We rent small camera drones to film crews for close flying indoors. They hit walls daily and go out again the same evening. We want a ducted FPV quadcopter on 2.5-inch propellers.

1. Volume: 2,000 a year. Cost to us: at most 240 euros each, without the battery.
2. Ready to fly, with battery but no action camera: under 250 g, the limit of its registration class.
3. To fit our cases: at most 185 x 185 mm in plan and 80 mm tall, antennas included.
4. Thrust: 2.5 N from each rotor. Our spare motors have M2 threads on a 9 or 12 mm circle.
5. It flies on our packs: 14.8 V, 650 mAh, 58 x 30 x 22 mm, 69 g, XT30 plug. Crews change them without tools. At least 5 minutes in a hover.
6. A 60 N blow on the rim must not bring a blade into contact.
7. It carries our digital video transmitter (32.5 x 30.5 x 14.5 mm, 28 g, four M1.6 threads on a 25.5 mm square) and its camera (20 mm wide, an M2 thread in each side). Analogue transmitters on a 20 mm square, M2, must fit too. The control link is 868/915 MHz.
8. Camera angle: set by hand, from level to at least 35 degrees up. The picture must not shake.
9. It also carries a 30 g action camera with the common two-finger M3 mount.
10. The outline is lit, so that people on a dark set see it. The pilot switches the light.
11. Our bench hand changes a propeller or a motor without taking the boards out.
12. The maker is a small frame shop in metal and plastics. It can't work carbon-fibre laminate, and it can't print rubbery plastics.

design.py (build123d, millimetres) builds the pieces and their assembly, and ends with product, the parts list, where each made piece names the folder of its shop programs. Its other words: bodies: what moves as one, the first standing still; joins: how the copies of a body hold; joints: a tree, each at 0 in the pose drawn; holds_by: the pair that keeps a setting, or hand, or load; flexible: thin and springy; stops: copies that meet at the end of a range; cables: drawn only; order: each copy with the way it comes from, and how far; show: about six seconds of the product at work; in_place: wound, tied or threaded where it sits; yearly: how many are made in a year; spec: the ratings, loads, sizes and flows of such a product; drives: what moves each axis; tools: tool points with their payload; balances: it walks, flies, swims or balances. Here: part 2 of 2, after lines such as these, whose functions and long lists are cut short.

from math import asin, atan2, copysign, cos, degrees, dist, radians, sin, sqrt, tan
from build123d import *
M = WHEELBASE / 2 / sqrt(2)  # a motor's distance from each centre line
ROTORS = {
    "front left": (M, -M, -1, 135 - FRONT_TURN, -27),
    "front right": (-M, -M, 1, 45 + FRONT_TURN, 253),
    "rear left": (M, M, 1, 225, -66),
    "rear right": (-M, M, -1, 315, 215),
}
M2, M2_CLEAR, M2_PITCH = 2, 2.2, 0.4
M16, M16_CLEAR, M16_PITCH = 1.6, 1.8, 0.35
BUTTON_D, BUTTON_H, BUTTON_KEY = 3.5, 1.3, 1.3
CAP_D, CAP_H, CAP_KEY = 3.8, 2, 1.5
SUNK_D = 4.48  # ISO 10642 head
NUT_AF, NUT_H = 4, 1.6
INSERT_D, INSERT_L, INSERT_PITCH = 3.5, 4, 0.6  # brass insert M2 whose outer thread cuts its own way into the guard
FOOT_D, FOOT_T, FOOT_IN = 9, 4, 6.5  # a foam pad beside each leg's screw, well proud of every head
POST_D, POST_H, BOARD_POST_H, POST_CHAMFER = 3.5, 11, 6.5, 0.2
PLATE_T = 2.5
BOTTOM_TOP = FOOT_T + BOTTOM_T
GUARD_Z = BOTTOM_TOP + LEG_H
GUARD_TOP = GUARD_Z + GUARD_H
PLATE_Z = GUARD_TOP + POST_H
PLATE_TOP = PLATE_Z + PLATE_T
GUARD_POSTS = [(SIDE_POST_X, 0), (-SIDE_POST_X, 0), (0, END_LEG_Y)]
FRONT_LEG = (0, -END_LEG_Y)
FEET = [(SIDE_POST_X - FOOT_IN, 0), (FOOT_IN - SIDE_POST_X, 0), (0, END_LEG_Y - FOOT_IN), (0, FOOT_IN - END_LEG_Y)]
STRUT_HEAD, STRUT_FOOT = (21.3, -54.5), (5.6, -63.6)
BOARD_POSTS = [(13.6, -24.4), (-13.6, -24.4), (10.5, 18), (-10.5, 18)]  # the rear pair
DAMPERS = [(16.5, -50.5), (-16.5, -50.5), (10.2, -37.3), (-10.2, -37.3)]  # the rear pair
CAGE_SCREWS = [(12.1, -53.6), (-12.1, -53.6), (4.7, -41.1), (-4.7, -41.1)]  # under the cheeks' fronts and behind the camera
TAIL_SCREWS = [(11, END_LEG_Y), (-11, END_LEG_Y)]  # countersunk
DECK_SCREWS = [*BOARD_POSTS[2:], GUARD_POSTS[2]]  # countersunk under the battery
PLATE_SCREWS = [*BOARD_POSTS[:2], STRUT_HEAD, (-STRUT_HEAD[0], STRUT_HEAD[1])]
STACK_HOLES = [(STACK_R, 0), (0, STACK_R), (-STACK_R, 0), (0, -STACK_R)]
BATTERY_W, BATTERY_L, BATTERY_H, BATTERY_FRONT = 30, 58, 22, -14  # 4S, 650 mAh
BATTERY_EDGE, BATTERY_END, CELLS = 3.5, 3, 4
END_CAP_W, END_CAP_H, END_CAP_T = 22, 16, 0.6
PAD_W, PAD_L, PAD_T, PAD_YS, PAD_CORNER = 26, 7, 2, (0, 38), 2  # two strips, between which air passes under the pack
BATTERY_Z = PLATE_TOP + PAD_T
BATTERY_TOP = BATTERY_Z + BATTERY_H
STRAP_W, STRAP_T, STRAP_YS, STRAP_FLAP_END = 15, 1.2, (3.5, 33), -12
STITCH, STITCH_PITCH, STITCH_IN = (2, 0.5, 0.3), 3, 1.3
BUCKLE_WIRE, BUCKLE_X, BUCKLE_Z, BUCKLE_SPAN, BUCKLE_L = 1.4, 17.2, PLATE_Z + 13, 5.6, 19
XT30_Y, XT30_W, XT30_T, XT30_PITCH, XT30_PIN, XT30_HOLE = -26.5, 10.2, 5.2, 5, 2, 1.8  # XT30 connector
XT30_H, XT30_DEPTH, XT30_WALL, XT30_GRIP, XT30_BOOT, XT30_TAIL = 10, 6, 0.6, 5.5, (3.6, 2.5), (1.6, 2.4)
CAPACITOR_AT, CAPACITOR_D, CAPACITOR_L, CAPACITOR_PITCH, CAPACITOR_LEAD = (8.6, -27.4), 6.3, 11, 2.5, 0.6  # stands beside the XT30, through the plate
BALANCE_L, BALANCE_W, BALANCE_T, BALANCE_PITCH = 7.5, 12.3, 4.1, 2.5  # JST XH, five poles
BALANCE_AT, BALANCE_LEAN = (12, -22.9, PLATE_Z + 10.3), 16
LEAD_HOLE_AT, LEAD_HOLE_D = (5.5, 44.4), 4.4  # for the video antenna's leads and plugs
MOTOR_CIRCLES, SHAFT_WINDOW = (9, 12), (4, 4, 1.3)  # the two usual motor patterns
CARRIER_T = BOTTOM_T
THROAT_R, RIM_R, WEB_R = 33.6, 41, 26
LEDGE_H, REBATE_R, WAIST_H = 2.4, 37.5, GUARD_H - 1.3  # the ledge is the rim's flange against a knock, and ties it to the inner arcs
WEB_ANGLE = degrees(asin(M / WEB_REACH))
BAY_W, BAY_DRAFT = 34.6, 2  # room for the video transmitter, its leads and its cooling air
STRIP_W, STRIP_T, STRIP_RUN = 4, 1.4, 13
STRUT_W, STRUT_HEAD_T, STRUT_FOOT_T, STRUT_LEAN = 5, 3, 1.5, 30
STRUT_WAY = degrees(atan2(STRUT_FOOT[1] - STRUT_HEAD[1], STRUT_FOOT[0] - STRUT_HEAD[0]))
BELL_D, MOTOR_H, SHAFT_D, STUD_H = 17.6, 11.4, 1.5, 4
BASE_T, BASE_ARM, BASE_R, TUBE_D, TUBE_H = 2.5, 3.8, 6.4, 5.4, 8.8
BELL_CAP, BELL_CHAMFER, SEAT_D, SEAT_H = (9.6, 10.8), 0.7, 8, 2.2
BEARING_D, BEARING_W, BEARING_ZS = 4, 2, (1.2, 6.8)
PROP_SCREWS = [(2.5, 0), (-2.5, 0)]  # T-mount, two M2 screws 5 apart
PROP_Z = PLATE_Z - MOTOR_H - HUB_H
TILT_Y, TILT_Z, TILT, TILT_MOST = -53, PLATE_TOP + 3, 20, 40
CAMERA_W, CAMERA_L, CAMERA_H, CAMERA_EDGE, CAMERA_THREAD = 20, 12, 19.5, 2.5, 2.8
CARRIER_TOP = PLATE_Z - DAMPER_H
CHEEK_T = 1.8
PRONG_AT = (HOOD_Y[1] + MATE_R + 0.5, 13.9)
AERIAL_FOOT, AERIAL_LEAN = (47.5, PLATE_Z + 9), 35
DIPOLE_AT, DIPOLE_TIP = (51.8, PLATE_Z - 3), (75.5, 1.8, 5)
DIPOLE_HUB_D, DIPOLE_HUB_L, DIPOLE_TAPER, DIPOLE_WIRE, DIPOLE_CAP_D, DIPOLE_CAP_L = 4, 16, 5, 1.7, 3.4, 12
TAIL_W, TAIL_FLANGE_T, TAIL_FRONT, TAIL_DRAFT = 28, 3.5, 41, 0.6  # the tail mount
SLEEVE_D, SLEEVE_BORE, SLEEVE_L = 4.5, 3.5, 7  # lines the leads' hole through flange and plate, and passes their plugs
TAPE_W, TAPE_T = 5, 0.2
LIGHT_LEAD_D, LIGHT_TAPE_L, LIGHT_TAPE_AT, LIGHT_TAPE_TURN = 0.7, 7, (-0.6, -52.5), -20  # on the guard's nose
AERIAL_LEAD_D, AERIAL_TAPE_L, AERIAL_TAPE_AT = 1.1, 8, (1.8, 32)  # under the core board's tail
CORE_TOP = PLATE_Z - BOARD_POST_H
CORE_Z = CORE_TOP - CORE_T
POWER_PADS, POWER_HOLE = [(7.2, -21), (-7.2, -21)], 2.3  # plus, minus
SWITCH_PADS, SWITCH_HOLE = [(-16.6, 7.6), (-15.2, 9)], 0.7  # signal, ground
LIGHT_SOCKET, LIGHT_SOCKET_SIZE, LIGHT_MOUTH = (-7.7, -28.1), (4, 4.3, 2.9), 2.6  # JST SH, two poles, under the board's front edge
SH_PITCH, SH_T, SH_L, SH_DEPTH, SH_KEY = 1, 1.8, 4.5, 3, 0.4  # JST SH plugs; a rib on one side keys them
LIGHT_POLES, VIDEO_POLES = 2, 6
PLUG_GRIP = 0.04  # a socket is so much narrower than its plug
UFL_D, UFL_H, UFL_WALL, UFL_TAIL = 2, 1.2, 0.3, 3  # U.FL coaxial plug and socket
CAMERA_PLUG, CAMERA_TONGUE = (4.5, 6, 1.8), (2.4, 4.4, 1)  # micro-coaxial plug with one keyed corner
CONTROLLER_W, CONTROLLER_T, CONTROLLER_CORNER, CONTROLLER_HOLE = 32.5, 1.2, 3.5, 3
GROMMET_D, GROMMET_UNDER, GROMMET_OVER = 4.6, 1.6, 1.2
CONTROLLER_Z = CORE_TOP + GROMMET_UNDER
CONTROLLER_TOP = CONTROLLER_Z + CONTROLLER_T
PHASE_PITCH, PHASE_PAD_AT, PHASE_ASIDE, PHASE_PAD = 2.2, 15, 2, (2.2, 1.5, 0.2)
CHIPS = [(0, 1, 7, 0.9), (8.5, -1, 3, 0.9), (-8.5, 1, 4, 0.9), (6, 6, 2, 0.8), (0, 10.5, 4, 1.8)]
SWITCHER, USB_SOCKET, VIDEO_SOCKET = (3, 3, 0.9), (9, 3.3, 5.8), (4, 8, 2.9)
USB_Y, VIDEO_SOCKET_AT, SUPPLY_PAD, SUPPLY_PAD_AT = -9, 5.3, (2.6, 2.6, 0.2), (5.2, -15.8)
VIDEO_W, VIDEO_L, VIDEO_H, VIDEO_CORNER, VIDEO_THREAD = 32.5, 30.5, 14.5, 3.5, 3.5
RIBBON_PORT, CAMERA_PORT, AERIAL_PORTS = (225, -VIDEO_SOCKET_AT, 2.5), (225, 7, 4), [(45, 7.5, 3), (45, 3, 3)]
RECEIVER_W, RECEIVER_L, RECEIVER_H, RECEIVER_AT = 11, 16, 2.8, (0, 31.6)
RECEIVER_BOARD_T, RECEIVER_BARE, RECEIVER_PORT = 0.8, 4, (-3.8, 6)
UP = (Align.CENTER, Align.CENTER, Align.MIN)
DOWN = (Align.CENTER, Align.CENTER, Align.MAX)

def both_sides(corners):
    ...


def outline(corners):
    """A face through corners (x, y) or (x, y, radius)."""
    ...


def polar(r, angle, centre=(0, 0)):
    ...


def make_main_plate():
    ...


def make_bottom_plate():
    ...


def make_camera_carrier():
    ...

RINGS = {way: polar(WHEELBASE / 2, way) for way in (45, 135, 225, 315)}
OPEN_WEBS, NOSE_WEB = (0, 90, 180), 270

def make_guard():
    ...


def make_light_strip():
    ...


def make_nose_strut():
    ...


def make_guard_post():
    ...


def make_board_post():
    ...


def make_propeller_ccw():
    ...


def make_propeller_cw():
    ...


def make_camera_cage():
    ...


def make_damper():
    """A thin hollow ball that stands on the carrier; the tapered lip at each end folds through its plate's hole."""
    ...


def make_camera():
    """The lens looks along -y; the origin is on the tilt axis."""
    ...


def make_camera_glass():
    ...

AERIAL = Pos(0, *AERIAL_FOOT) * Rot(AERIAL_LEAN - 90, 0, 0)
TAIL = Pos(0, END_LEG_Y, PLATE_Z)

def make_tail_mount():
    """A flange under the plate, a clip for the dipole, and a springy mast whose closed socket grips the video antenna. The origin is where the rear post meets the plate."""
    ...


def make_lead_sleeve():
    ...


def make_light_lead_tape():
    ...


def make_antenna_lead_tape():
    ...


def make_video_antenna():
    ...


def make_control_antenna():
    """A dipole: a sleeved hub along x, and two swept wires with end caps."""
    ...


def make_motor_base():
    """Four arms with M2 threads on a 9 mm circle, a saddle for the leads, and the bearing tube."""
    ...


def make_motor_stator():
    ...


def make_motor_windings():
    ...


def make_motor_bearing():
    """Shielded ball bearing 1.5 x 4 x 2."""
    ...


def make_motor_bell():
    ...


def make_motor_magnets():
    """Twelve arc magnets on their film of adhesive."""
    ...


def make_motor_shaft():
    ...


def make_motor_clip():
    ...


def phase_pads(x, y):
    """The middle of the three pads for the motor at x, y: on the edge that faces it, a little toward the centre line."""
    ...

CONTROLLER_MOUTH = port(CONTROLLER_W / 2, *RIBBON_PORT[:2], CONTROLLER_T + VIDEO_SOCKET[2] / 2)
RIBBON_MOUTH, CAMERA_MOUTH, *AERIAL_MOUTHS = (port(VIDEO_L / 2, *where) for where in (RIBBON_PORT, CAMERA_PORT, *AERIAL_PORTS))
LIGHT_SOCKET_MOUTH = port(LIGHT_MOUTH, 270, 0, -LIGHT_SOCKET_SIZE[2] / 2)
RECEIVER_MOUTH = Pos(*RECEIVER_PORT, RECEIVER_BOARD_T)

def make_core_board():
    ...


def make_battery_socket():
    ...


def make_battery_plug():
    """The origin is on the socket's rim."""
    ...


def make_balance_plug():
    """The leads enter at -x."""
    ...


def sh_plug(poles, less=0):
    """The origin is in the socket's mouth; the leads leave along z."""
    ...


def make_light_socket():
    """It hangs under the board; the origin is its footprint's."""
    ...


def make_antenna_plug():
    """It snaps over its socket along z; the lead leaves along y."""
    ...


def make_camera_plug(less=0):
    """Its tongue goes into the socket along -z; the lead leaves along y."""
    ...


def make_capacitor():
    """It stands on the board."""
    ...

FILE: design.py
def make_flight_controller():
    """Set cornerwise, so that each edge with its three phase pads faces a motor."""
    plug_room = CONTROLLER_MOUTH * sh_plug(VIDEO_POLES, PLUG_GRIP)
    with BuildPart() as board:
        with BuildSketch():
            RectangleRounded(CONTROLLER_W, CONTROLLER_W, CONTROLLER_CORNER, rotation=45)
        extrude(amount=CONTROLLER_T)
        with Locations((0, 0, CONTROLLER_T)):
            for x, y, side, height in CHIPS:
                with Locations((x, y)):
                    Box(side, side, height, rotation=(0, 0, 45), align=UP)
            with Locations([phase_pads(x, y) for x, y, *_ in ROTORS.values()]):
                with GridLocations(0, PHASE_PITCH, 1, 3):
                    Box(*PHASE_PAD, align=UP)
            with Locations(both_sides([SUPPLY_PAD_AT])):
                Box(*SUPPLY_PAD, rotation=(0, 0, 45), align=UP)
        with Locations(CONTROLLER_MOUTH):
            Box(*VIDEO_SOCKET[1:], VIDEO_SOCKET[0], align=DOWN)
        add(plug_room, mode=Mode.SUBTRACT)
        with BuildSketch(Plane.XY.offset(CONTROLLER_T)):  # upright USB-C socket
            with Locations((0, USB_Y)):
                SlotOverall(*USB_SOCKET[:2])
                SlotOverall(USB_SOCKET[0] - 0.7, USB_SOCKET[1] - 0.7, mode=Mode.SUBTRACT)
                Rectangle(USB_SOCKET[0] - 2.3, 0.7)
        extrude(amount=USB_SOCKET[2])
        with PolarLocations(PHASE_PAD_AT - 3.5, 4, 45):  # six transistors for each motor
            with GridLocations(SWITCHER[0] + 0.6, SWITCHER[1] + 0.6, 2, 3):
                Box(*SWITCHER, align=DOWN)
        with Locations(STACK_HOLES):
            Hole(CONTROLLER_HOLE / 2)
    return board.part


def make_grommet():
    with BuildPart() as grommet:
        Cylinder(GROMMET_D / 2, GROMMET_UNDER + CONTROLLER_T + GROMMET_OVER, align=UP)
        chamfer(grommet.edges().filter_by(GeomType.CIRCLE), 0.3)
        with BuildSketch(Plane.XY.offset(GROMMET_UNDER)):
            Circle(GROMMET_D)
            Circle(CONTROLLER_HOLE / 2, mode=Mode.SUBTRACT)
        extrude(amount=CONTROLLER_T, mode=Mode.SUBTRACT)
        Hole(M2 / 2 + 0.05)
    return grommet.part


def make_video_transmitter():
    plug_rooms = [RIBBON_MOUTH * sh_plug(VIDEO_POLES, PLUG_GRIP), CAMERA_MOUTH * make_camera_plug(PLUG_GRIP)]
    with BuildPart() as unit:
        with BuildSketch():
            RectangleRounded(VIDEO_L, VIDEO_W, VIDEO_CORNER, rotation=45)
        extrude(amount=VIDEO_H)
        chamfer(unit.faces().filter_by(Axis.Z).edges(), 0.5)
        with BuildSketch(*[Plane.XY.offset(VIDEO_H * k / 4) for k in (2, 3)]):  # seams of the three case parts
            Circle(VIDEO_W)
            RectangleRounded(VIDEO_L - 0.6, VIDEO_W - 0.6, VIDEO_CORNER - 0.3, rotation=45, mode=Mode.SUBTRACT)
        extrude(amount=0.3, mode=Mode.SUBTRACT)
        add(plug_rooms, mode=Mode.SUBTRACT)
        with Locations(AERIAL_MOUTHS):
            Cylinder(UFL_D / 2, UFL_H, align=UP)
        with Locations(STACK_HOLES):
            Cylinder(M16 / 2, VIDEO_THREAD, align=UP, mode=Mode.SUBTRACT)
    return unit.part


def make_receiver():
    with BuildPart() as receiver:
        Box(RECEIVER_W, RECEIVER_L, RECEIVER_H, align=UP)
        fillet(receiver.edges().filter_by(Axis.Y).group_by(Axis.Z)[-1], 0.9)
        with Locations((0, RECEIVER_L / 2, RECEIVER_BOARD_T)):  # the sleeve ends short of the antenna's socket
            Box(RECEIVER_W, 2 * RECEIVER_BARE, RECEIVER_H, align=UP, mode=Mode.SUBTRACT)
        with Locations(RECEIVER_MOUTH):
            Cylinder(UFL_D / 2, UFL_H, align=UP)
    return receiver.part


# ---------------------------------------------------------------- battery

def battery_end():
    with BuildSketch(Plane.XZ) as end:
        with Locations((0, BATTERY_H / 2)):
            RectangleRounded(END_CAP_W, END_CAP_H, END_CAP_H / 2 - 1.5)
    return end.sketch


def make_battery():
    """Four pouch cells in shrink film; the origin is under the middle of its front end."""
    end = battery_end()
    with BuildPart() as pack:
        Box(BATTERY_W, BATTERY_L, BATTERY_H, align=(Align.CENTER, Align.MIN, Align.MIN))
        fillet(pack.edges().filter_by(Axis.Y), BATTERY_EDGE)
        fillet(pack.faces().filter_by(Axis.Y).edges(), BATTERY_END)
        for k in range(1, CELLS):  # the film sinks in between the cells
            with Locations([(side * (BATTERY_W / 2 + 0.3), BATTERY_L / 2, BATTERY_H * k / CELLS) for side in (1, -1)]):
                Cylinder(0.7, BATTERY_L - 20, rotation=(90, 0, 0), mode=Mode.SUBTRACT)
        extrude(end, END_CAP_T, dir=(0, 1, 0), mode=Mode.SUBTRACT)
    return pack.part


def make_battery_end_cap():
    end = battery_end()
    with BuildPart() as cap:
        extrude(end, END_CAP_T, dir=(0, 1, 0))
    return cap.part


def make_strap():
    """Sewn round the buckle's lower bar, it runs under the plate and over the pack, and folds back through the buckle. The origin is under the plate."""
    half, top = BATTERY_W / 2, BATTERY_TOP - PLATE_Z
    low, high = (BUCKLE_Z - PLATE_Z + side * BUCKLE_SPAN / 2 for side in (-1, 1))
    eye = BUCKLE_WIRE / 2 + STRAP_T
    inside, outside = ([(half + t, -t, t + 0.05), (half + t, top + t, BATTERY_EDGE + t)] for t in (0, STRAP_T))
    flap_top, flap_side = top + 2 * STRAP_T, half + 2 * STRAP_T
    flap = [(BUCKLE_X + eye, high, 0.1), (flap_side + 0.6, flap_top, BATTERY_EDGE + 3), (STRAP_FLAP_END, flap_top, 1), (STRAP_FLAP_END, high, 0.1)]
    with BuildPart() as strap:
        with BuildSketch(Plane.XZ):
            add([outline(both_sides(outside)), outline(flap)])
            Polygon((half, PLATE_T + 0.5), (half + STRAP_T, PLATE_T + 0.5), (BUCKLE_X + eye, low), (half, low), align=None)
            add(outline(both_sides(inside)), mode=Mode.SUBTRACT)
            with Locations((BUCKLE_X, (low + high) / 2)):
                Rectangle(4 * eye, BUCKLE_SPAN + 0.4, mode=Mode.SUBTRACT)
            with Locations((BUCKLE_X, low), (BUCKLE_X, high)):
                Circle(eye)
                Circle(BUCKLE_WIRE / 2, mode=Mode.SUBTRACT)
        extrude(amount=STRAP_W / 2, both=True)
        with Locations((0, 0, flap_top)):
            with GridLocations(STITCH_PITCH, STRAP_W - 2 * STITCH_IN, int(-2 * STRAP_FLAP_END / STITCH_PITCH) - 1, 2):
                Box(*STITCH)
        with Locations(Plane((flap[0][0], 0, high), x_dir=(flap[1][0] - flap[0][0], 0, flap_top - high), z_dir=(flap_top - high, 0, flap[0][0] - flap[1][0]))):
            with GridLocations(STITCH_PITCH, STRAP_W - 2 * STITCH_IN, 3, 2, align=(Align.MIN, Align.CENTER)):
                Box(*STITCH)
    return strap.part


def make_buckle():
    with BuildPart() as buckle:
        with BuildSketch(Plane.YZ, mode=Mode.PRIVATE) as ring:
            RectangleRounded(BUCKLE_L, BUCKLE_SPAN, 1.8)
        path = ring.sketch.face().outer_wire()
        with BuildSketch(Plane(path @ 0, z_dir=path % 0)):
            Circle(BUCKLE_WIRE / 2)
        sweep(path=path)
    return buckle.part


def make_battery_pad():
    with BuildPart() as pad:
        with BuildSketch():
            RectangleRounded(PAD_W, PAD_L, PAD_CORNER)
        extrude(amount=PAD_T)
    return pad.part


def make_landing_pad():
    with BuildPart() as pad:
        Cylinder(FOOT_D / 2, FOOT_T, align=UP)
    return pad.part


# ---------------------------------------------------------------- fasteners

def button_screw(length):
    with BuildPart() as screw:
        with BuildSketch(Plane.XZ):
            with BuildLine():
                Polyline((0.9, BUTTON_H), (0, BUTTON_H), (0, -length), (M2 / 2 - 0.25, -length), (M2 / 2, 0.25 - length), (M2 / 2, 0), (BUTTON_D / 2, 0), (BUTTON_D / 2, 0.3))
                RadiusArc((0.9, BUTTON_H), (BUTTON_D / 2, 0.3), BUTTON_D / 2)
            make_face()
        revolve()
        with BuildSketch(Plane.XY.offset(BUTTON_H)):
            RegularPolygon(BUTTON_KEY / 2, 6, major_radius=False)
        extrude(amount=-0.9, mode=Mode.SUBTRACT)
    return screw.part


def cap_screw(d, length, head_d, head_h):
    with BuildPart() as screw:
        Cylinder(head_d / 2, head_h, align=UP)
        chamfer(screw.edges().group_by(Axis.Z)[-1], 0.15)
        Cylinder(d / 2, length, align=DOWN)
        chamfer(screw.edges().group_by(Axis.Z)[0], 0.2)
        with BuildSketch(Plane.XY.offset(head_h)):
            RegularPolygon(CAP_KEY / 2, 6, major_radius=False)
        extrude(amount=-0.55 * head_h, mode=Mode.SUBTRACT)
    return screw.part


def sunk_screw(length):
    with BuildPart() as screw:
        with BuildSketch(Plane.XZ):
            Polygon((0, 0), (0, -length), (M2 / 2 - 0.2, -length), (M2 / 2, 0.2 - length), (M2 / 2, (M2 - SUNK_D) / 2), (SUNK_D / 2, 0), align=None)
        revolve()
        with BuildSketch():
            RegularPolygon(BUTTON_KEY / 2, 6, major_radius=False)
        extrude(amount=-0.9, mode=Mode.SUBTRACT)
    return screw.part


def make_nut():
    with BuildPart() as nut:
        with BuildSketch():
            RegularPolygon(NUT_AF / 2, 6, major_radius=False)
            Circle(M2 / 2, mode=Mode.SUBTRACT)
        extrude(amount=NUT_H)
    return nut.part


def make_guard_insert():
    """Its tapered end leads it into its hole."""
    with BuildPart() as bush:
        Cylinder(INSERT_D / 2, INSERT_L, align=DOWN)
        chamfer(bush.edges().sort_by(Axis.Z)[0], INSERT_PITCH / 2)
        Hole(M2 / 2)
    return bush.part


# ---------------------------------------------------------------- places

FLIP = Rot(180, 0, 0)
STATORS = [Pos(x, y, PLATE_Z) * Rot(0, 0, leads + 45) * FLIP for x, y, _, leads, _ in ROTORS.values()]
BELLS = [Pos(x, y, PLATE_Z) * Rot(0, 0, blade) * FLIP for x, y, _, _, blade in ROTORS.values()]
PROPELLERS = [(sense, Pos(x, y, PROP_Z) * Rot(0, 0, blade)) for x, y, sense, _, blade in ROTORS.values()]
CAGE = Pos(0, TILT_Y, TILT_Z)
CAMERA = CAGE * Rot(-TILT, 0, 0)
PIVOTS = [CAMERA * Rot(0, turn, 0) * Pos(0, 0, CAMERA_W / 2 + CHEEK_T) for turn in (90, -90)]
TRANSMITTER, CONTROLLER, RECEIVER, LIGHT = Pos(0, 0, BOTTOM_TOP), Pos(0, 0, CONTROLLER_Z), Pos(*RECEIVER_AT, CORE_TOP), Pos(*LIGHT_SOCKET, CORE_Z)
VIDEO_PLUGS = [CONTROLLER * CONTROLLER_MOUTH, TRANSMITTER * RIBBON_MOUTH]
ANTENNA_PLUGS = [*(TRANSMITTER * mouth for mouth in AERIAL_MOUTHS), RECEIVER * RECEIVER_MOUTH]
LIGHT_TAPE, AERIAL_TAPE = Pos(*LIGHT_TAPE_AT, GUARD_TOP) * Rot(0, 0, LIGHT_TAPE_TURN), Pos(*AERIAL_TAPE_AT, CORE_Z) * Rot(0, 180, 0)
BALANCE = Pos(BALANCE_AT) * Rot(BALANCE_LEAN, 0, 0)
STRUTS = [Pos(*STRUT_HEAD, GUARD_TOP) * Rot(0, 0, STRUT_WAY), Pos(-STRUT_HEAD[0], STRUT_HEAD[1], GUARD_TOP) * Rot(0, 0, 180 - STRUT_WAY)]

if __name__ == "__main__":
    screw_4, screw_5, screw_6, screw_7, screw_16, screw_20 = (button_screw(length) for length in (4, 5, 6, 7, 16, 20))
    propeller_screw, transmitter_screw, deck_screw = cap_screw(M2, 8, CAP_D, CAP_H), cap_screw(M16, 4, 3, M16), sunk_screw(5)
    insert, nut, tail_screw, cage_screw = make_guard_insert(), make_nut(), sunk_screw(8), button_screw(5)
    video_plug, light_plug, antenna_plug = sh_plug(VIDEO_POLES), sh_plug(LIGHT_POLES), make_antenna_plug()
    base, stator, windings, bearing = make_motor_base(), make_motor_stator(), make_motor_windings(), make_motor_bearing()
    bell, magnets, shaft, clip = make_motor_bell(), make_motor_magnets(), make_motor_shaft(), make_motor_clip()
    propeller_cw, propeller_ccw = make_propeller_cw(), make_propeller_ccw()
    strut, guard_post, board_post, damper = make_nose_strut(), make_guard_post(), make_board_post(), make_damper()
    grommet, strap, buckle, landing_pad, battery_pad = make_grommet(), make_strap(), make_buckle(), make_landing_pad(), make_battery_pad()
    assembly = Compound(children=[
        Location((0, 0, PLATE_Z)) * make_main_plate(),  # Main plate-1
        Location((0, 0, GUARD_Z)) * make_guard(),  # Guard-1
        Location((0, 0, GUARD_Z + LEDGE_H)) * make_light_strip(),  # Light strip-1
        Location((0, 0, FOOT_T)) * make_bottom_plate(),  # Bottom plate-1
        *[Location(at) * landing_pad for at in FEET],  # Landing pad
        *[place * strut for place in STRUTS],  # Nose strut
        *[Location((*at, GUARD_TOP)) * guard_post for at in GUARD_POSTS],  # Guard post
        *[Location((*at, CORE_TOP)) * board_post for at in BOARD_POSTS],  # Board post
        *[place * base for place in STATORS],  # Motor base
        *[place * stator for place in STATORS],  # Motor stator
        *[place * windings for place in STATORS],  # Motor windings
        *[place * Pos(0, 0, z) * bearing for place in STATORS for z in BEARING_ZS],  # Motor bearing
        *[place * bell for place in BELLS],  # Motor bell
        *[place * magnets for place in BELLS],  # Motor magnets
        *[place * shaft for place in BELLS],  # Motor shaft
        *[place * clip for place in BELLS],  # Motor clip
        *[place * Pos(0, 0, -PLATE_T) * hole * FLIP * screw_5 for place in STATORS for hole in PolarLocations(MOTOR_CIRCLES[0] / 2, 4)],  # Motor screw
        *[place * propeller_cw for sense, place in PROPELLERS if sense < 0],  # Propeller CW
        *[place * propeller_ccw for sense, place in PROPELLERS if sense > 0],  # Propeller CCW
        *[place * Pos(*at) * FLIP * propeller_screw for _, place in PROPELLERS for at in PROP_SCREWS],  # Propeller screw
        Location((0, TILT_Y, CARRIER_TOP - CARRIER_T)) * make_camera_carrier(),  # Camera carrier-1
        *[Location((*at, CARRIER_TOP)) * damper for at in DAMPERS],  # Damper
        CAGE * make_camera_cage(),  # Camera cage-1
        *[Pos(*at, CARRIER_TOP - CARRIER_T) * FLIP * cage_screw for at in CAGE_SCREWS],  # Cage screw
        CAMERA * make_camera(),  # Camera-1
        CAMERA * make_camera_glass(),  # Camera glass-1
        *[place * screw_4 for place in PIVOTS],  # Tilt screw
        Location((0, 0, CORE_Z)) * make_core_board(),  # Core board-1
        Location((0, XT30_Y, CORE_TOP)) * make_battery_socket(),  # Battery socket-1
        Location((*CAPACITOR_AT, CORE_TOP)) * make_capacitor(),  # Capacitor-1
        RECEIVER * make_receiver(),  # Receiver-1
        LIGHT * make_light_socket(),  # Light socket-1
        LIGHT * LIGHT_SOCKET_MOUTH * light_plug,  # Light plug-1
        CONTROLLER * make_flight_controller(),  # Flight controller-1
        *[Location((*at, CORE_TOP)) * grommet for at in STACK_HOLES],  # Grommet
        *[Pos(*at, CORE_Z) * FLIP * screw_7 for at in STACK_HOLES],  # Controller screw
        *[Pos(*at, CONTROLLER_TOP + GROMMET_OVER) * Rot(0, 0, 30) * nut for at in STACK_HOLES],  # Controller nut
        *[Pos(*at, CORE_Z) * FLIP * screw_4 for at in BOARD_POSTS],  # Board screw
        *[Location((*at, PLATE_TOP)) * screw_5 for at in PLATE_SCREWS],  # Plate screw
        *[Location((*at, PLATE_TOP)) * deck_screw for at in DECK_SCREWS],  # Deck screw
        *[Location((*at, PLATE_TOP)) * screw_6 for at in GUARD_POSTS[:2]],  # Post screw
        *[Location((*at, GUARD_TOP)) * insert for at in (*both_sides([STRUT_FOOT]), FRONT_LEG)],  # Guard insert
        *[Location((*at, GUARD_TOP + STRUT_FOOT_T)) * screw_5 for at in both_sides([STRUT_FOOT])],  # Strut screw
        *[Pos(*at, FOOT_T) * FLIP * screw_20 for at in GUARD_POSTS],  # Leg screw
        Pos(*FRONT_LEG, FOOT_T) * FLIP * screw_16,  # Front leg screw-1
        TRANSMITTER * make_video_transmitter(),  # Video transmitter-1
        *[place * video_plug for place in VIDEO_PLUGS],  # Video plug
        TRANSMITTER * CAMERA_MOUTH * make_camera_plug(),  # Camera plug-1
        *[place * antenna_plug for place in ANTENNA_PLUGS],  # Antenna plug
        *[Pos(*at, FOOT_T) * FLIP * transmitter_screw for at in STACK_HOLES],  # Transmitter screw
        TAIL * make_tail_mount(),  # Tail mount-1
        *[Location((*at, PLATE_TOP)) * tail_screw for at in TAIL_SCREWS],  # Tail screw
        *[Pos(*at, PLATE_Z - TAIL_FLANGE_T) * FLIP * nut for at in TAIL_SCREWS],  # Tail nut
        Location((*LEAD_HOLE_AT, PLATE_Z - TAIL_FLANGE_T)) * make_lead_sleeve(),  # Lead sleeve-1
        LIGHT_TAPE * make_light_lead_tape(),  # Light lead tape-1
        AERIAL_TAPE * make_antenna_lead_tape(),  # Antenna lead tape-1
        AERIAL * make_video_antenna(),  # Video antenna-1
        Location((0, *DIPOLE_AT)) * make_control_antenna(),  # Control antenna-1
        *[Location((0, y, PLATE_TOP)) * battery_pad for y in PAD_YS],  # Battery pad
        Location((0, BATTERY_FRONT, BATTERY_Z)) * make_battery(),  # Battery-1
        Location((0, BATTERY_FRONT, BATTERY_Z)) * make_battery_end_cap(),  # Battery end cap-1
        Location((0, XT30_Y, CORE_TOP + XT30_H)) * make_battery_plug(),  # Battery plug-1
        BALANCE * make_balance_plug(),  # Balance plug-1
        *[Location((0, y, PLATE_Z)) * strap for y in STRAP_YS],  # Strap
        *[Location((BUCKLE_X, y, BUCKLE_Z)) * buckle for y in STRAP_YS],  # Buckle
    ])


# ---------------------------------------------------------------- product

ABOVE, BELOW, AHEAD, BEHIND = [0, 0, 1], [0, 0, -1], [0, -1, 0], [0, 1, 0]
MOTOR = "brushless outrunner motor 1404, 4500 KV, shaft 1.5"
PACK = "lithium polymer battery pack 4S, 14.8 V, 650 mAh, 95C, with XT30 and balance plugs"
STRAP = "hook-and-loop battery strap 15 x 180 with steel buckle"
CAMERA_UNIT = "digital FPV camera, 20 mm wide"
PROPELLER = "three-blade propeller 2.5 x 1.5 inch, balanced, T-mount for a 1.5 mm shaft"
PLATE = {"material": "carbon fibre laminate", "finish": "#1b1b1e plastic"}  # milled by another shop, the main plate with its fibres along the arms
THRUST, KNOCK = 2.5, 60  # newtons: from one rotor at full throttle, and on the rim when it flies into a wall
MOTOR_PARTS = ("base", "stator", "windings", "bell", "magnets", "shaft", "clip")


def copies(name, *numbers):
    return [f"{name}-{n}" for n in numbers]


def every(name, count):
    return copies(name, *range(1, count + 1))


def thread(start, end, male=False, d=M2, pitch=M2_PITCH):
    return {"male": male, "d": d, "pitch": pitch, "from": list(start), "to": list(end)}


def screw(kind, length, d=M2, pitch=M2_PITCH, head=0):
    """The rotors shake every screw, so each has a dry polyamide patch (DIN 267-28); liquid thread lock would craze the polycarbonate."""
    return {"bought": f"{kind} M{d}x{length} with thread-locking patch, titanium", "material": "titanium grade 5", "finish": "steel",  # the look of bare titanium
            "threads": [thread((0, 0, -head), (0, 0, -length), True, d, pitch)]}


def button(length):
    return screw("button head socket screw ISO 7380", length)


def sunk(length):
    return screw("countersunk socket screw ISO 10642", length, head=(SUNK_D - M2) / 2)


def put(names, way=None, travel=15):
    return {"put": names, "from": way, "travel": travel} if way else {"put": names}


def plug_in(copy, way):
    return put([copy], [*polar(1, way), 0], 5)


def cable(d, colour, *points):
    """A lead through points (x, y, z), or ((x, y, z), way); a point may name its body first."""
    through = []
    for point in points:
        body, point = (point[0], point[1:]) if isinstance(point[0], str) else ("frame", point)
        through.append([body, *([list(p) for p in point] if len(point) < 3 else [list(point)])])
    return {"d": d, "finish": f"{colour} plastic", "through": through}


def at(place, *point):
    return tuple((place * Pos(*point)).position)


def deck(x, y, height):
    return x, y, PLATE_Z + height


def leaving(place, point, way):
    """Where a lead leaves a plug, and its way, from the plug's own frame."""
    return at(place, *point), at(Rot(place.orientation), *way)


def phase_wires(x, y, leads):
    """From the saddle of a motor's base, in a slack bow under its arm, to the three pads on the controller's edge; the rear ones keep to the arm's middle until they have passed the board post."""
    arm, saddle, pads = Rot(0, 0, degrees(atan2(y, x))), Pos(x, y) * Rot(0, 0, leads), phase_pads(x, y)
    approach, pitch = (arm * Pos(PHASE_PAD_AT + 1, 0), 1.6) if y > 0 else (pads, 2)
    return [cable(1.4, "black", (at(saddle, BASE_R + 0.4, -1.4 * k, PLATE_Z - 1.2), (*polar(1, leads), 0)),
                  (at(arm, 42, 1.45 * k, PLATE_Z - 1.2), at(arm, -1, 0, -0.1)), (at(arm, 32, 1.6 * k, PLATE_Z - 5), at(arm, -1, 0, 0)),
                  (at(approach, 7, pitch * k, PLATE_Z - 1.8), at(arm, -1, 0, 0)),
                  (at(pads, 0, PHASE_PITCH * k, CONTROLLER_TOP + 0.9), at(arm, -1, 0, -0.1))) for k in (-1, 0, 1)]


def up_the_bay(way, along, z):
    """A point in the gap between the transmitter's side and the guard."""
    return at(Rot(0, 0, way), (VIDEO_L + BAY_W) / 4, along, z)


def under_tape(tape, d, side):
    """One of a pair of leads, running forward under its tape."""
    return [leaving(tape, (side * d / 2, end * TAPE_W / 2, d / 2), AHEAD) for end in (1, -1)]


def aerial_lead(side, plug, where):
    """From the antenna's foot through the sleeve, along the core board's underside and down the bay."""
    (way, along, _), x, y = where, LEAD_HOLE_AT[0] + 0.6 * side, LEAD_HOLE_AT[1]
    return cable(AERIAL_LEAD_D, "black", leaving(AERIAL, (0.6 * side, 0, 0), BELOW),
                 (deck(x - 0.4, y + 0.3 * side, SLEEVE_L - TAIL_FLANGE_T), (0.5, 0, -1)), (deck(x, y, -TAIL_FLANGE_T), BELOW), ((x - 1.5, y - 5, CORE_Z - 1), (-0.4, -1, 0)),
                 *under_tape(AERIAL_TAPE, AERIAL_LEAD_D, -side),
                 (up_the_bay(way, along + 3.5, GUARD_TOP + 0.5), (*polar(1, way - 90), -0.6)), (up_the_bay(way, along, GUARD_TOP - 5), BELOW),
                 leaving(plug, UFL_LEAD, AHEAD))


def supply_link(colour, start, pad):
    """One bow of 16 AWG silicone wire from the core board over the controller's edge, lying right across its pad."""
    way = degrees(atan2(pad[1] - start[1], pad[0] - start[0]))
    return cable(2.8, colour, ((*start, CORE_TOP), (*polar(1, way), 3)), ((*polar(SUPPLY_PAD[0] / 2, way, pad), CONTROLLER_TOP + 1.9), (*polar(1, way), 0)))


PLUG_TOP = CORE_TOP + XT30_H + XT30_GRIP + XT30_BOOT[1]
OVER_GUARD = GUARD_TOP + 1.3
UFL_LEAD, SH_LEAD = (0, UFL_TAIL, UFL_H / 2 + UFL_WALL), (0, 0, SH_L - SH_DEPTH)
KNOCKS = [(315, 315), (315, 270), (45, 0), (45, 90)]  # ring, and the side that is struck
ROTOR_PROPELLERS = ["Propeller CW-1", "Propeller CCW-1", "Propeller CCW-2", "Propeller CW-2"]

product = {
    "name": "Starloop 25 ducted FPV quadcopter",
    "yearly": 2000,
    "pieces": {
        "Main plate": {"folder": "main_plate", **PLATE},
        "Bottom plate": {"folder": "bottom_plate", **PLATE},
        "Camera carrier": {"folder": "camera_carrier", **PLATE},
        "Guard": {"folder": "guard", "material": "PC", "finish": "#14181d plastic"},  # smoke-tinted and translucent
        "Propeller CW": {"bought": f"{PROPELLER}, clockwise", "material": "PC", "finish": "clear", "grams": 1},
        "Propeller CCW": {"bought": f"{PROPELLER}, anticlockwise", "material": "PC", "finish": "clear", "grams": 1},
        "Nose strut": {"folder": "nose_strut", "material": "aluminium 6061-T6", "finish": "black anodised", "threads": [thread((0, 0, POST_H), (0, 0, POST_H - STRUT_HEAD_T))]},
        "Guard post": {"folder": "guard_post", "material": "aluminium 6061-T6", "finish": "black anodised", "threads": [thread((0, 0, 0), (0, 0, POST_H))]},
        "Board post": {"folder": "board_post", "material": "aluminium 6061-T6", "finish": "aluminium", "threads": [thread((0, 0, 0), (0, 0, BOARD_POST_H))]},
        "Camera cage": {"folder": "camera_cage", "material": "PA12", "finish": "#1b1b1e plastic"},
        "Tail mount": {"folder": "tail_mount", "material": "TPU", "finish": "#1b1b1e plastic"},
        "Damper": {"bought": "hollow silicone damper ball 6 mm for 3.5 mm holes, 40 Shore A", "material": "silicone", "finish": "#151c26 rubber", "grams": 0.1},
        "Battery pad": {"folder": "battery_pad", "material": "rubber EPDM", "finish": "black rubber"},
        "Landing pad": {"folder": "landing_pad", "material": "foam", "finish": "black rubber"},
        "Core board": {"folder": "core_board", "material": "FR4", "finish": "black plastic"},
        "Motor base": {"bought": MOTOR, "material": "aluminium 7075", "finish": "black anodised", "grams": 0.8,
                       "threads": [thread((*hole, 0), (*hole, BASE_T)) for hole in (polar(MOTOR_CIRCLES[0] / 2, 90 * k) for k in range(4))]},
        "Motor stator": {"bought": MOTOR, "material": "silicon steel", "finish": "steel", "grams": 2.1},
        "Motor windings": {"bought": MOTOR, "material": "copper", "finish": "copper", "grams": 1.9},
        "Motor bearing": {"bought": MOTOR, "material": "bearing steel", "finish": "steel", "grams": 0.14},  # its inner ring turns with the shaft
        "Motor bell": {"bought": MOTOR, "material": "aluminium and steel", "finish": "black anodised", "grams": 2.4,
                       "threads": [thread((*hole, MOTOR_H), (*hole, MOTOR_H - SEAT_H)) for hole in PROP_SCREWS]},
        "Motor magnets": {"bought": MOTOR, "material": "neodymium alloy", "finish": "nickel", "grams": 1.25},
        "Motor shaft": {"bought": MOTOR, "material": "hardened steel", "finish": "steel", "grams": 0.21},
        "Motor clip": {"bought": MOTOR, "material": "spring steel", "finish": "steel", "grams": 0.01},
        "Flight controller": {"bought": "flight controller board with four 20 A speed controllers and current limiter, 14.8 V, 25.5 mm pattern", "material": "FR4", "finish": "black plastic", "grams": 7.5},
        "Grommet": {"bought": "silicone grommet M2 for a 3 mm hole", "material": "silicone", "finish": "#8a3b78 rubber"},
        "Lead sleeve": {"bought": "silicone sleeve 3.5 x 4.5, 7 long", "material": "silicone", "finish": "black rubber"},
        "Light lead tape": {"bought": "self-adhesive acetate cloth tape 5 x 8", "material": "fabric", "finish": "black fabric"},
        "Antenna lead tape": {"bought": "self-adhesive acetate cloth tape 5 x 10", "material": "fabric", "finish": "black fabric"},
        "Video transmitter": {"bought": "digital video transmitter 5.8 GHz, 7.4 to 26.4 V, 25.5 mm pattern", "material": "aluminium", "finish": "dark grey paint", "grams": 28,
                              "threads": [thread((*hole, 0), (*hole, VIDEO_THREAD), d=M16, pitch=M16_PITCH) for hole in STACK_HOLES]},
        "Camera": {"bought": CAMERA_UNIT, "material": "aluminium", "finish": "#121214 plastic", "grams": 8,
                   "threads": [thread((side * CAMERA_W / 2, 0, 0), (side * (CAMERA_W / 2 - CAMERA_THREAD), 0, 0)) for side in (1, -1)]},

        "Camera glass": {"bought": CAMERA_UNIT, "material": "glass", "finish": "#0c0818 plastic", "grams": 0.3},
        "Video antenna": {"bought": "video antenna 5.8 GHz, dual polarised", "material": "ABS", "finish": "#202124 plastic", "grams": 3},
        "Receiver": {"bought": "control receiver 868/915 MHz, 5 V, in shrink sleeve", "material": "FR4", "finish": "black plastic", "grams": 0.7},
        "Control antenna": {"bought": "T dipole antenna 868/915 MHz", "material": "PVC", "finish": "#151517 plastic", "grams": 2.2},
        "Light strip": {"bought": "self-adhesive LED light strip 5 V 3 W, 4 mm wide, ice blue", "material": "flexible circuit", "finish": "#19dcff plastic", "grams": 4, "flexible": True},
        "Battery socket": {"bought": "XT30UPB-M connector, 15 A lasting, 30 A in bursts", "material": "PA6", "finish": "#e0a020 plastic", "grams": 0.8},
        "Capacitor": {"bought": "polymer capacitor 330 uF 25 V, low ESR, 6.3 x 11", "material": "aluminium", "finish": "aluminium", "grams": 0.55},
        "Light socket": {"bought": "JST SH socket SM02B-SRSS-TB, two poles", "material": "PA6", "finish": "white plastic", "grams": 0.05},
        "Light plug": {"bought": "JST SH plug, two poles", "material": "PA6", "finish": "white plastic", "grams": 0.04},
        "Video plug": {"bought": "JST SH plug, six poles", "material": "PA6", "finish": "white plastic", "grams": 0.1},
        "Camera plug": {"bought": "micro-coaxial board plug", "material": "stainless steel", "finish": "steel", "grams": 0.15},
        "Antenna plug": {"bought": "U.FL coaxial plug", "material": "brass", "finish": "brass", "grams": 0.05},
        "Battery": {"bought": PACK, "material": "lithium polymer cells", "finish": "#9fa4a8 plastic", "grams": 66},
        "Battery end cap": {"bought": PACK, "material": "PET", "finish": "#0f0c16 plastic", "grams": 0.3},
        # both plugs hang on the pack's leads, and the balance plug lies free in front of it
        "Battery plug": {"bought": PACK, "material": "PA6", "finish": "black plastic", "grams": 1.6},
        "Balance plug": {"bought": PACK, "material": "PA6", "finish": "white plastic", "grams": 0.6},
        "Strap": {"bought": STRAP, "material": "fabric", "finish": "black fabric", "grams": 1.9},
        "Buckle": {"bought": STRAP, "material": "steel", "finish": "chrome", "grams": 0.55},
        "Motor screw": button(5), "Tilt screw": button(4), "Controller screw": button(7), "Board screw": button(4),
        "Plate screw": button(5), "Post screw": button(6), "Strut screw": button(5), "Leg screw": button(20), "Front leg screw": button(16),
        "Deck screw": sunk(5), "Tail screw": sunk(8),
        "Cage screw": {"bought": "thread-forming screw for plastics 2 x 5, button head", "material": "steel 10.9", "finish": "blackened steel",
                       "threads": [thread((0, 0, 0), (0, 0, -5), True, pitch=-0.6)]},
        "Propeller screw": screw("socket cap screw ISO 4762", 8), "Transmitter screw": screw("socket cap screw ISO 4762", 4, M16, M16_PITCH),
        "Controller nut": {"bought": "ISO4032 M2"}, "Tail nut": {"bought": "ISO4032 M2"},
        "Guard insert": {"bought": "self-tapping brass insert for plastics M2 x 4, 3.5 outside", "material": "brass", "finish": "brass",
                         "threads": [thread((0, 0, 0), (0, 0, -INSERT_L)), thread((0, 0, 0), (0, 0, -INSERT_L), True, INSERT_D, -INSERT_PITCH)]},
    },
    "bodies": {
        "frame": ["Main plate-1"],  # the camera's carrier and cage float on the four dampers
        **{name: [*(f"Motor {part}-{n}" for part in MOTOR_PARTS[3:]), ROTOR_PROPELLERS[n - 1], *copies("Propeller screw", 2 * n - 1, 2 * n)] for n, name in enumerate(ROTORS, 1)},
        "camera": ["Camera-1", "Camera glass-1", *every("Tilt screw", 2)],
    },
    "joins": [
        *[[copy, plate, "snap"] for copy in every("Damper", 4) for plate in ("Main plate-1", "Camera carrier-1")],
        *[[copy, "Flight controller-1", "snap"] for copy in every("Grommet", 4)],
        *[[copy, "Bottom plate-1", "glue"] for copy in every("Landing pad", 4)],
        *[[copy, "Main plate-1", "glue"] for copy in every("Battery pad", 2)],
        ["Light strip-1", "Guard-1", "glue"], ["Receiver-1", "Core board-1", "glue"],  # by adhesive tape, as the pads
        ["Light lead tape-1", "Guard-1", "glue"], ["Antenna lead tape-1", "Core board-1", "glue"],
        *[[copy, held, "tie"] for copy in every("Strap", 2) for held in ("Main plate-1", "Battery-1")],  # closed by hook and loop, and opened for each flight
        *[[copy, "Core board-1", "solder"] for copy in ("Battery socket-1", "Capacitor-1", "Light socket-1")],
        # plugged in by hand and held by their sprung contacts; a bead of silicone locks the coaxial ones
        ["Battery plug-1", "Battery socket-1", "press"], ["Light plug-1", "Light socket-1", "press"],
        ["Video plug-1", "Flight controller-1", "press"], ["Antenna plug-3", "Receiver-1", "press"],
        *[[copy, "Video transmitter-1", "press"] for copy in ("Video plug-2", "Camera plug-1", *every("Antenna plug", 2))],
        ["Video antenna-1", "Tail mount-1", "press"], ["Control antenna-1", "Tail mount-1", "snap"], ["Lead sleeve-1", "Main plate-1", "press"],
    ],
    "joints": [
        *[{"name": f"{name} rotor", "type": "hinge", "on": "frame", "moves": name, "at": [x, y, PLATE_Z - MOTOR_H], "axis": [0, 0, sense]} for name, (x, y, sense, _, _) in ROTORS.items()],
        {"name": "camera tilt", "type": "hinge", "on": "frame", "moves": "camera", "at": [0, TILT_Y, TILT_Z], "axis": [-1, 0, 0], "range": [-TILT, TILT_MOST - TILT],
         "holds_by": ["Tilt screw-1", "Camera cage-1"]},  # each of the two screws clamps a cheek to the camera
    ],
    "stops": [{"joint": "camera tilt", "at": end, "between": ["Camera-1", "Camera cage-1"]} for end in (-TILT, TILT_MOST - TILT)],
    # 4500 rpm/V is 2.12 mN m/A: 6 A lasting, 10 A peak; 46,000 rpm under load
    "drives": [{"joint": f"{name} rotor", "by": [f"Motor stator-{n}", f"Motor bell-{n}"], "rated": 0.013, "peak": 0.021, "speed": 276000, "brake": False} for n, name in enumerate(ROTORS, 1)],
    "tools": [{"on": "Camera cage-1", "at": [0, TILT_Y + PRONG_AT[0], TILT_Z + PRONG_AT[1]], "payload_kg": 0.03}],
    "balances": True,
    # Rails: 14.8 V from the pack, by the XT30, the core board's planes and two 16 AWG links to the controller's four 20 A stages, each with three
    #   phase wires to its motor: 5 A in a hover, 28 A in a burst of full throttle (13 mN m and 6.6 A a motor). A motor takes 10 A only while it
    #   speeds up, and the controller's current limiter holds the sum to the XT30's 30 A; planes and links would bear all four peaks, 41 A;
    #   14.8 V, 0.8 A by the ribbon to the video transmitter, which feeds the camera by its coaxial lead;
    #   5 V, 0.6 A from the core board's converter, behind a 750 mA fuse, to the light strip, switched by the controller;
    #   5 V, 0.1 A from the controller to the receiver.
    # Gyro, barometer and current sensor are on the controller. The arming switch or a lost link stops the motors; the XT30 isolates.
    # The motors' rail has no fuse and the pack no cut-off, since either would drop the craft: the controller warns of low voltage,
    #   and the charger watches each cell through the balance plug.
    "cables": [
        cable(2.6, "red", (deck(-9.5, BATTERY_FRONT, 22), (-0.4, -1, -0.1)), deck(-15.5, -23, 19.5), deck(-17, -31.5, 20), deck(-10.5, -32.5, 23), deck(-1.5, -29, 20.5),
              ((XT30_PITCH / 2, XT30_Y, PLUG_TOP), BELOW)),
        cable(2.6, "black", (deck(-9.5, BATTERY_FRONT, 18), (-0.4, -1, -0.2)), deck(-15, -22.5, 15.5), deck(-15, -30.5, 16.5), deck(-7.5, -30.5, 18),
              ((-XT30_PITCH / 2, XT30_Y, PLUG_TOP), (0.3, 0.3, -1))),
        *[cable(1.3, "red" if k == 1 else "black", (deck(-7.5, BATTERY_FRONT, 21 + 1.2 * k), AHEAD), deck(-6.5 - 0.5 * k, -21.5 + 0.8 * k, 19.5 + 1.2 * k),
                deck(1.5 - 0.5 * k, -21 + 1.2 * k, 15.5 + 0.6 * k), (at(BALANCE, -BALANCE_L / 2, BALANCE_PITCH * k, 0), (1, 0.35 * k - 0.3, -0.8))) for k in range(-2, 3)],
        *[supply_link(*link) for link in zip(("red", "black"), POWER_PADS, both_sides([SUPPLY_PAD_AT]))],
        *[wire for x, y, _, leads, _ in ROTORS.values() for wire in phase_wires(x, y, leads)],
        cable(0.8, "grey", leaving(VIDEO_PLUGS[0], SH_LEAD, ABOVE), (at(VIDEO_PLUGS[0], 0, -3.5, 5), BELOW), (up_the_bay(*RIBBON_PORT[:2], GUARD_TOP - 0.5), BELOW),
              (up_the_bay(*RIBBON_PORT[:2], GUARD_Z + 2), BELOW), (at(VIDEO_PLUGS[1], 0, 2.8, 4.3), BELOW), leaving(VIDEO_PLUGS[1], SH_LEAD, BELOW)),
        cable(1.5, "black", ("camera", at(CAMERA, 0, CAMERA_L / 2, 0), (0, *polar(1, -TILT - 10))), (deck(0, -42.5, -3), BELOW), ((0, -35, OVER_GUARD), BEHIND),
              ((0, -25, OVER_GUARD), BEHIND), (up_the_bay(CAMERA_PORT[0], CAMERA_PORT[1] + 4, GUARD_TOP), (-1, 1, -0.8)), (up_the_bay(*CAMERA_PORT[:2], GUARD_TOP - 6), BELOW),
              leaving(TRANSMITTER * CAMERA_MOUTH, (0, CAMERA_PLUG[1] / 2, CAMERA_PLUG[2] / 2), AHEAD)),
        *[aerial_lead(*lead) for lead in zip((-1, 1), ANTENNA_PLUGS, AERIAL_PORTS)],
        cable(1.1, "black", leaving(ANTENNA_PLUGS[2], UFL_LEAD, BEHIND), deck(-4.4, 45, -6.5), deck(-3.4, 49.5, -9.5),
              ((0, DIPOLE_AT[0], DIPOLE_AT[1] - DIPOLE_HUB_D / 2), (0.3, 0, 1))),
        cable(0.9, "grey", (at(RECEIVER, 4.2, -RECEIVER_L / 2, 2), (0, -1, 0.4)), (5, 19, CONTROLLER_TOP + 0.8), ((5.5, 15, CONTROLLER_TOP + 0.4), (0, -1, -0.2))),
        *[cable(0.6, colour, ((x, y, CORE_TOP), ABOVE), ((x, y, CONTROLLER_TOP - 0.6), ABOVE), ((x + 1.8, y - 1.8, CONTROLLER_TOP + 1.9), (1, -1, 0)),
                ((x + 3.6, y - 3.6, CONTROLLER_TOP + 0.3), (1, -1, -3))) for colour, (x, y) in zip(("yellow", "black"), SWITCH_PADS)],
        *[cable(LIGHT_LEAD_D, colour, leaving(LIGHT * LIGHT_SOCKET_MOUTH * Pos(k, 0), SH_LEAD, ABOVE), *under_tape(LIGHT_TAPE, LIGHT_LEAD_D, 2 * k),
                ((-4.6 + 0.2 * k, -57 - 0.7 * k, GUARD_TOP + 0.5), (-1, -0.15, 0)), ((-10.2 + 0.4 * k, -57.9 - 0.7 * k, GUARD_TOP + 0.4), (-1, -0.5, 0)),
                ((*polar(REBATE_R - STRIP_T, NOSE_WEB + WEB_ANGLE + STRIP_RUN - 3.5 + 1.4 * k, RINGS[225]), GUARD_Z + LEDGE_H + STRIP_W - 0.5), (-0.1, -0.6, -1))) for colour, k in (("red", 0.5), ("black", -0.5))],
    ],
    "order": [
        put(["Main plate-1"]),
        *[put([*(f"Motor {part}-{n}" for part in MOTOR_PARTS), *copies("Motor bearing", 2 * n - 1, 2 * n)], BELOW) for n in range(1, 5)],
        put(every("Motor screw", 16), ABOVE),
        # only a lip of each damper passes a hole: down into the carrier, then up into the plate
        {"group": "carrier", "steps": [put(["Camera carrier-1"]), put(every("Damper", 4), ABOVE)]},
        put(["@carrier"], BELOW),
        {"group": "camera mount", "steps": [
            put(["Camera cage-1"]), put(["Camera-1", "Camera glass-1"], [0, *polar(-1, -TILT / 2)], 30), put(["Tilt screw-1"], [1, 0, 0]), put(["Tilt screw-2"], [-1, 0, 0])]},
        {"put": ["@camera mount"], "path": [[0, 0, 0.3], [0, -40, 0]]},
        put(every("Cage screw", 4), BELOW),
        # the supply links and the receiver's and the light switch's wires are soldered on the bench
        {"group": "stack", "steps": [
            put(["Core board-1"]), put(["Light socket-1"], BELOW), put(["Battery socket-1", "Capacitor-1", "Receiver-1"], ABOVE), put(["Antenna plug-3"], ABOVE),
            put(every("Board post", 4), ABOVE), put(every("Board screw", 4), BELOW),
            {"group": "controller", "steps": [put(["Flight controller-1"]), put(every("Grommet", 4), ABOVE), plug_in("Video plug-1", RIBBON_PORT[0])]},
            put(["@controller"], ABOVE), put(every("Controller screw", 4), BELOW), put(every("Controller nut", 4), ABOVE)]},
        put(["@stack"], BELOW, 25),
        # with the stack home, the motors' leads are soldered from above through the deck's windows; a motor is changed the same way
        put([*copies("Plate screw", 1, 2), *copies("Deck screw", 1, 2)], ABOVE),
        put(["Tail mount-1"], BEHIND, 20), put(every("Tail screw", 2), ABOVE), put(every("Tail nut", 2), BELOW), put(["Lead sleeve-1"], ABOVE),
        put(every("Guard post", 3), BELOW), put([*every("Post screw", 2), "Deck screw-3"], ABOVE),
        # the video antenna's plugs go first, one at a time, down its socket and the sleeve
        put(["Video antenna-1"], [0, *polar(1, AERIAL_LEAN)]), put(["Antenna lead tape-1"], BELOW), put(["Control antenna-1"], BELOW),
        {"group": "guard", "steps": [
            put(["Guard-1"]), put(every("Guard insert", 3), ABOVE), put(["Light strip-1"], ABOVE), put(["Light lead tape-1"], ABOVE),
            put(every("Nose strut", 2), ABOVE), put(every("Strut screw", 2), ABOVE)]},
        # the transmitter's four leads hang loose through the guard's empty bay
        put(["@guard"], BELOW, 30),
        put(copies("Plate screw", 3, 4), ABOVE), plug_in("Light plug-1", 270),
        {"group": "belly", "steps": [
            put(["Bottom plate-1"]), put(every("Landing pad", 4), BELOW), put(["Video transmitter-1"], ABOVE), put(every("Transmitter screw", 4), BELOW)]},
        put(["@belly"], BELOW, 25),
        put([*every("Leg screw", 3), "Front leg screw-1"], BELOW, 30),
        # they are plugged in from the side, under the guard, and come out there before the belly is dropped
        plug_in("Video plug-2", RIBBON_PORT[0]), plug_in("Camera plug-1", CAMERA_PORT[0]),
        *[plug_in(copy, where[0]) for copy, where in zip(every("Antenna plug", 2), AERIAL_PORTS)],
        put(ROTOR_PROPELLERS, BELOW), put(every("Propeller screw", 8), BELOW),
        put(every("Battery pad", 2), ABOVE),
        put(["Battery-1", "Battery end cap-1", "Battery plug-1", "Balance plug-1"], ABOVE, 30),
        *[{"put": [f"Strap-{n}", f"Buckle-{n}"], "in_place": "threaded"} for n in (1, 2)],
    ],
    "show": [
        {"light": True, "seconds": 0.6},
        {"move": {"camera tilt": -TILT}, "seconds": 0.6},
        {"move": {"camera tilt": TILT_MOST - TILT}, "seconds": 1},
        {"move": {"camera tilt": 0, **{f"{name} rotor": 360 for name in ROTORS}}, "seconds": 1.2},
        {"move": {f"{name} rotor": 3240 for name in ROTORS}, "seconds": 3, "steady": True},
    ],
    "spec": {"grams": 248, "size": [2 * (M + RIM_R), None, None], "volts": 14.8,
             "loads": [*({"on": copy, "newtons": THRUST, "way": ABOVE} for copy in every("Motor base", 4)),
                       *({"on": "Guard-1", "newtons": KNOCK, "way": [*polar(-1, side), 0], "at": [*polar(RIM_R, side, RINGS[ring]), GUARD_Z + WAIST_H]} for ring, side in KNOCKS)]},
}
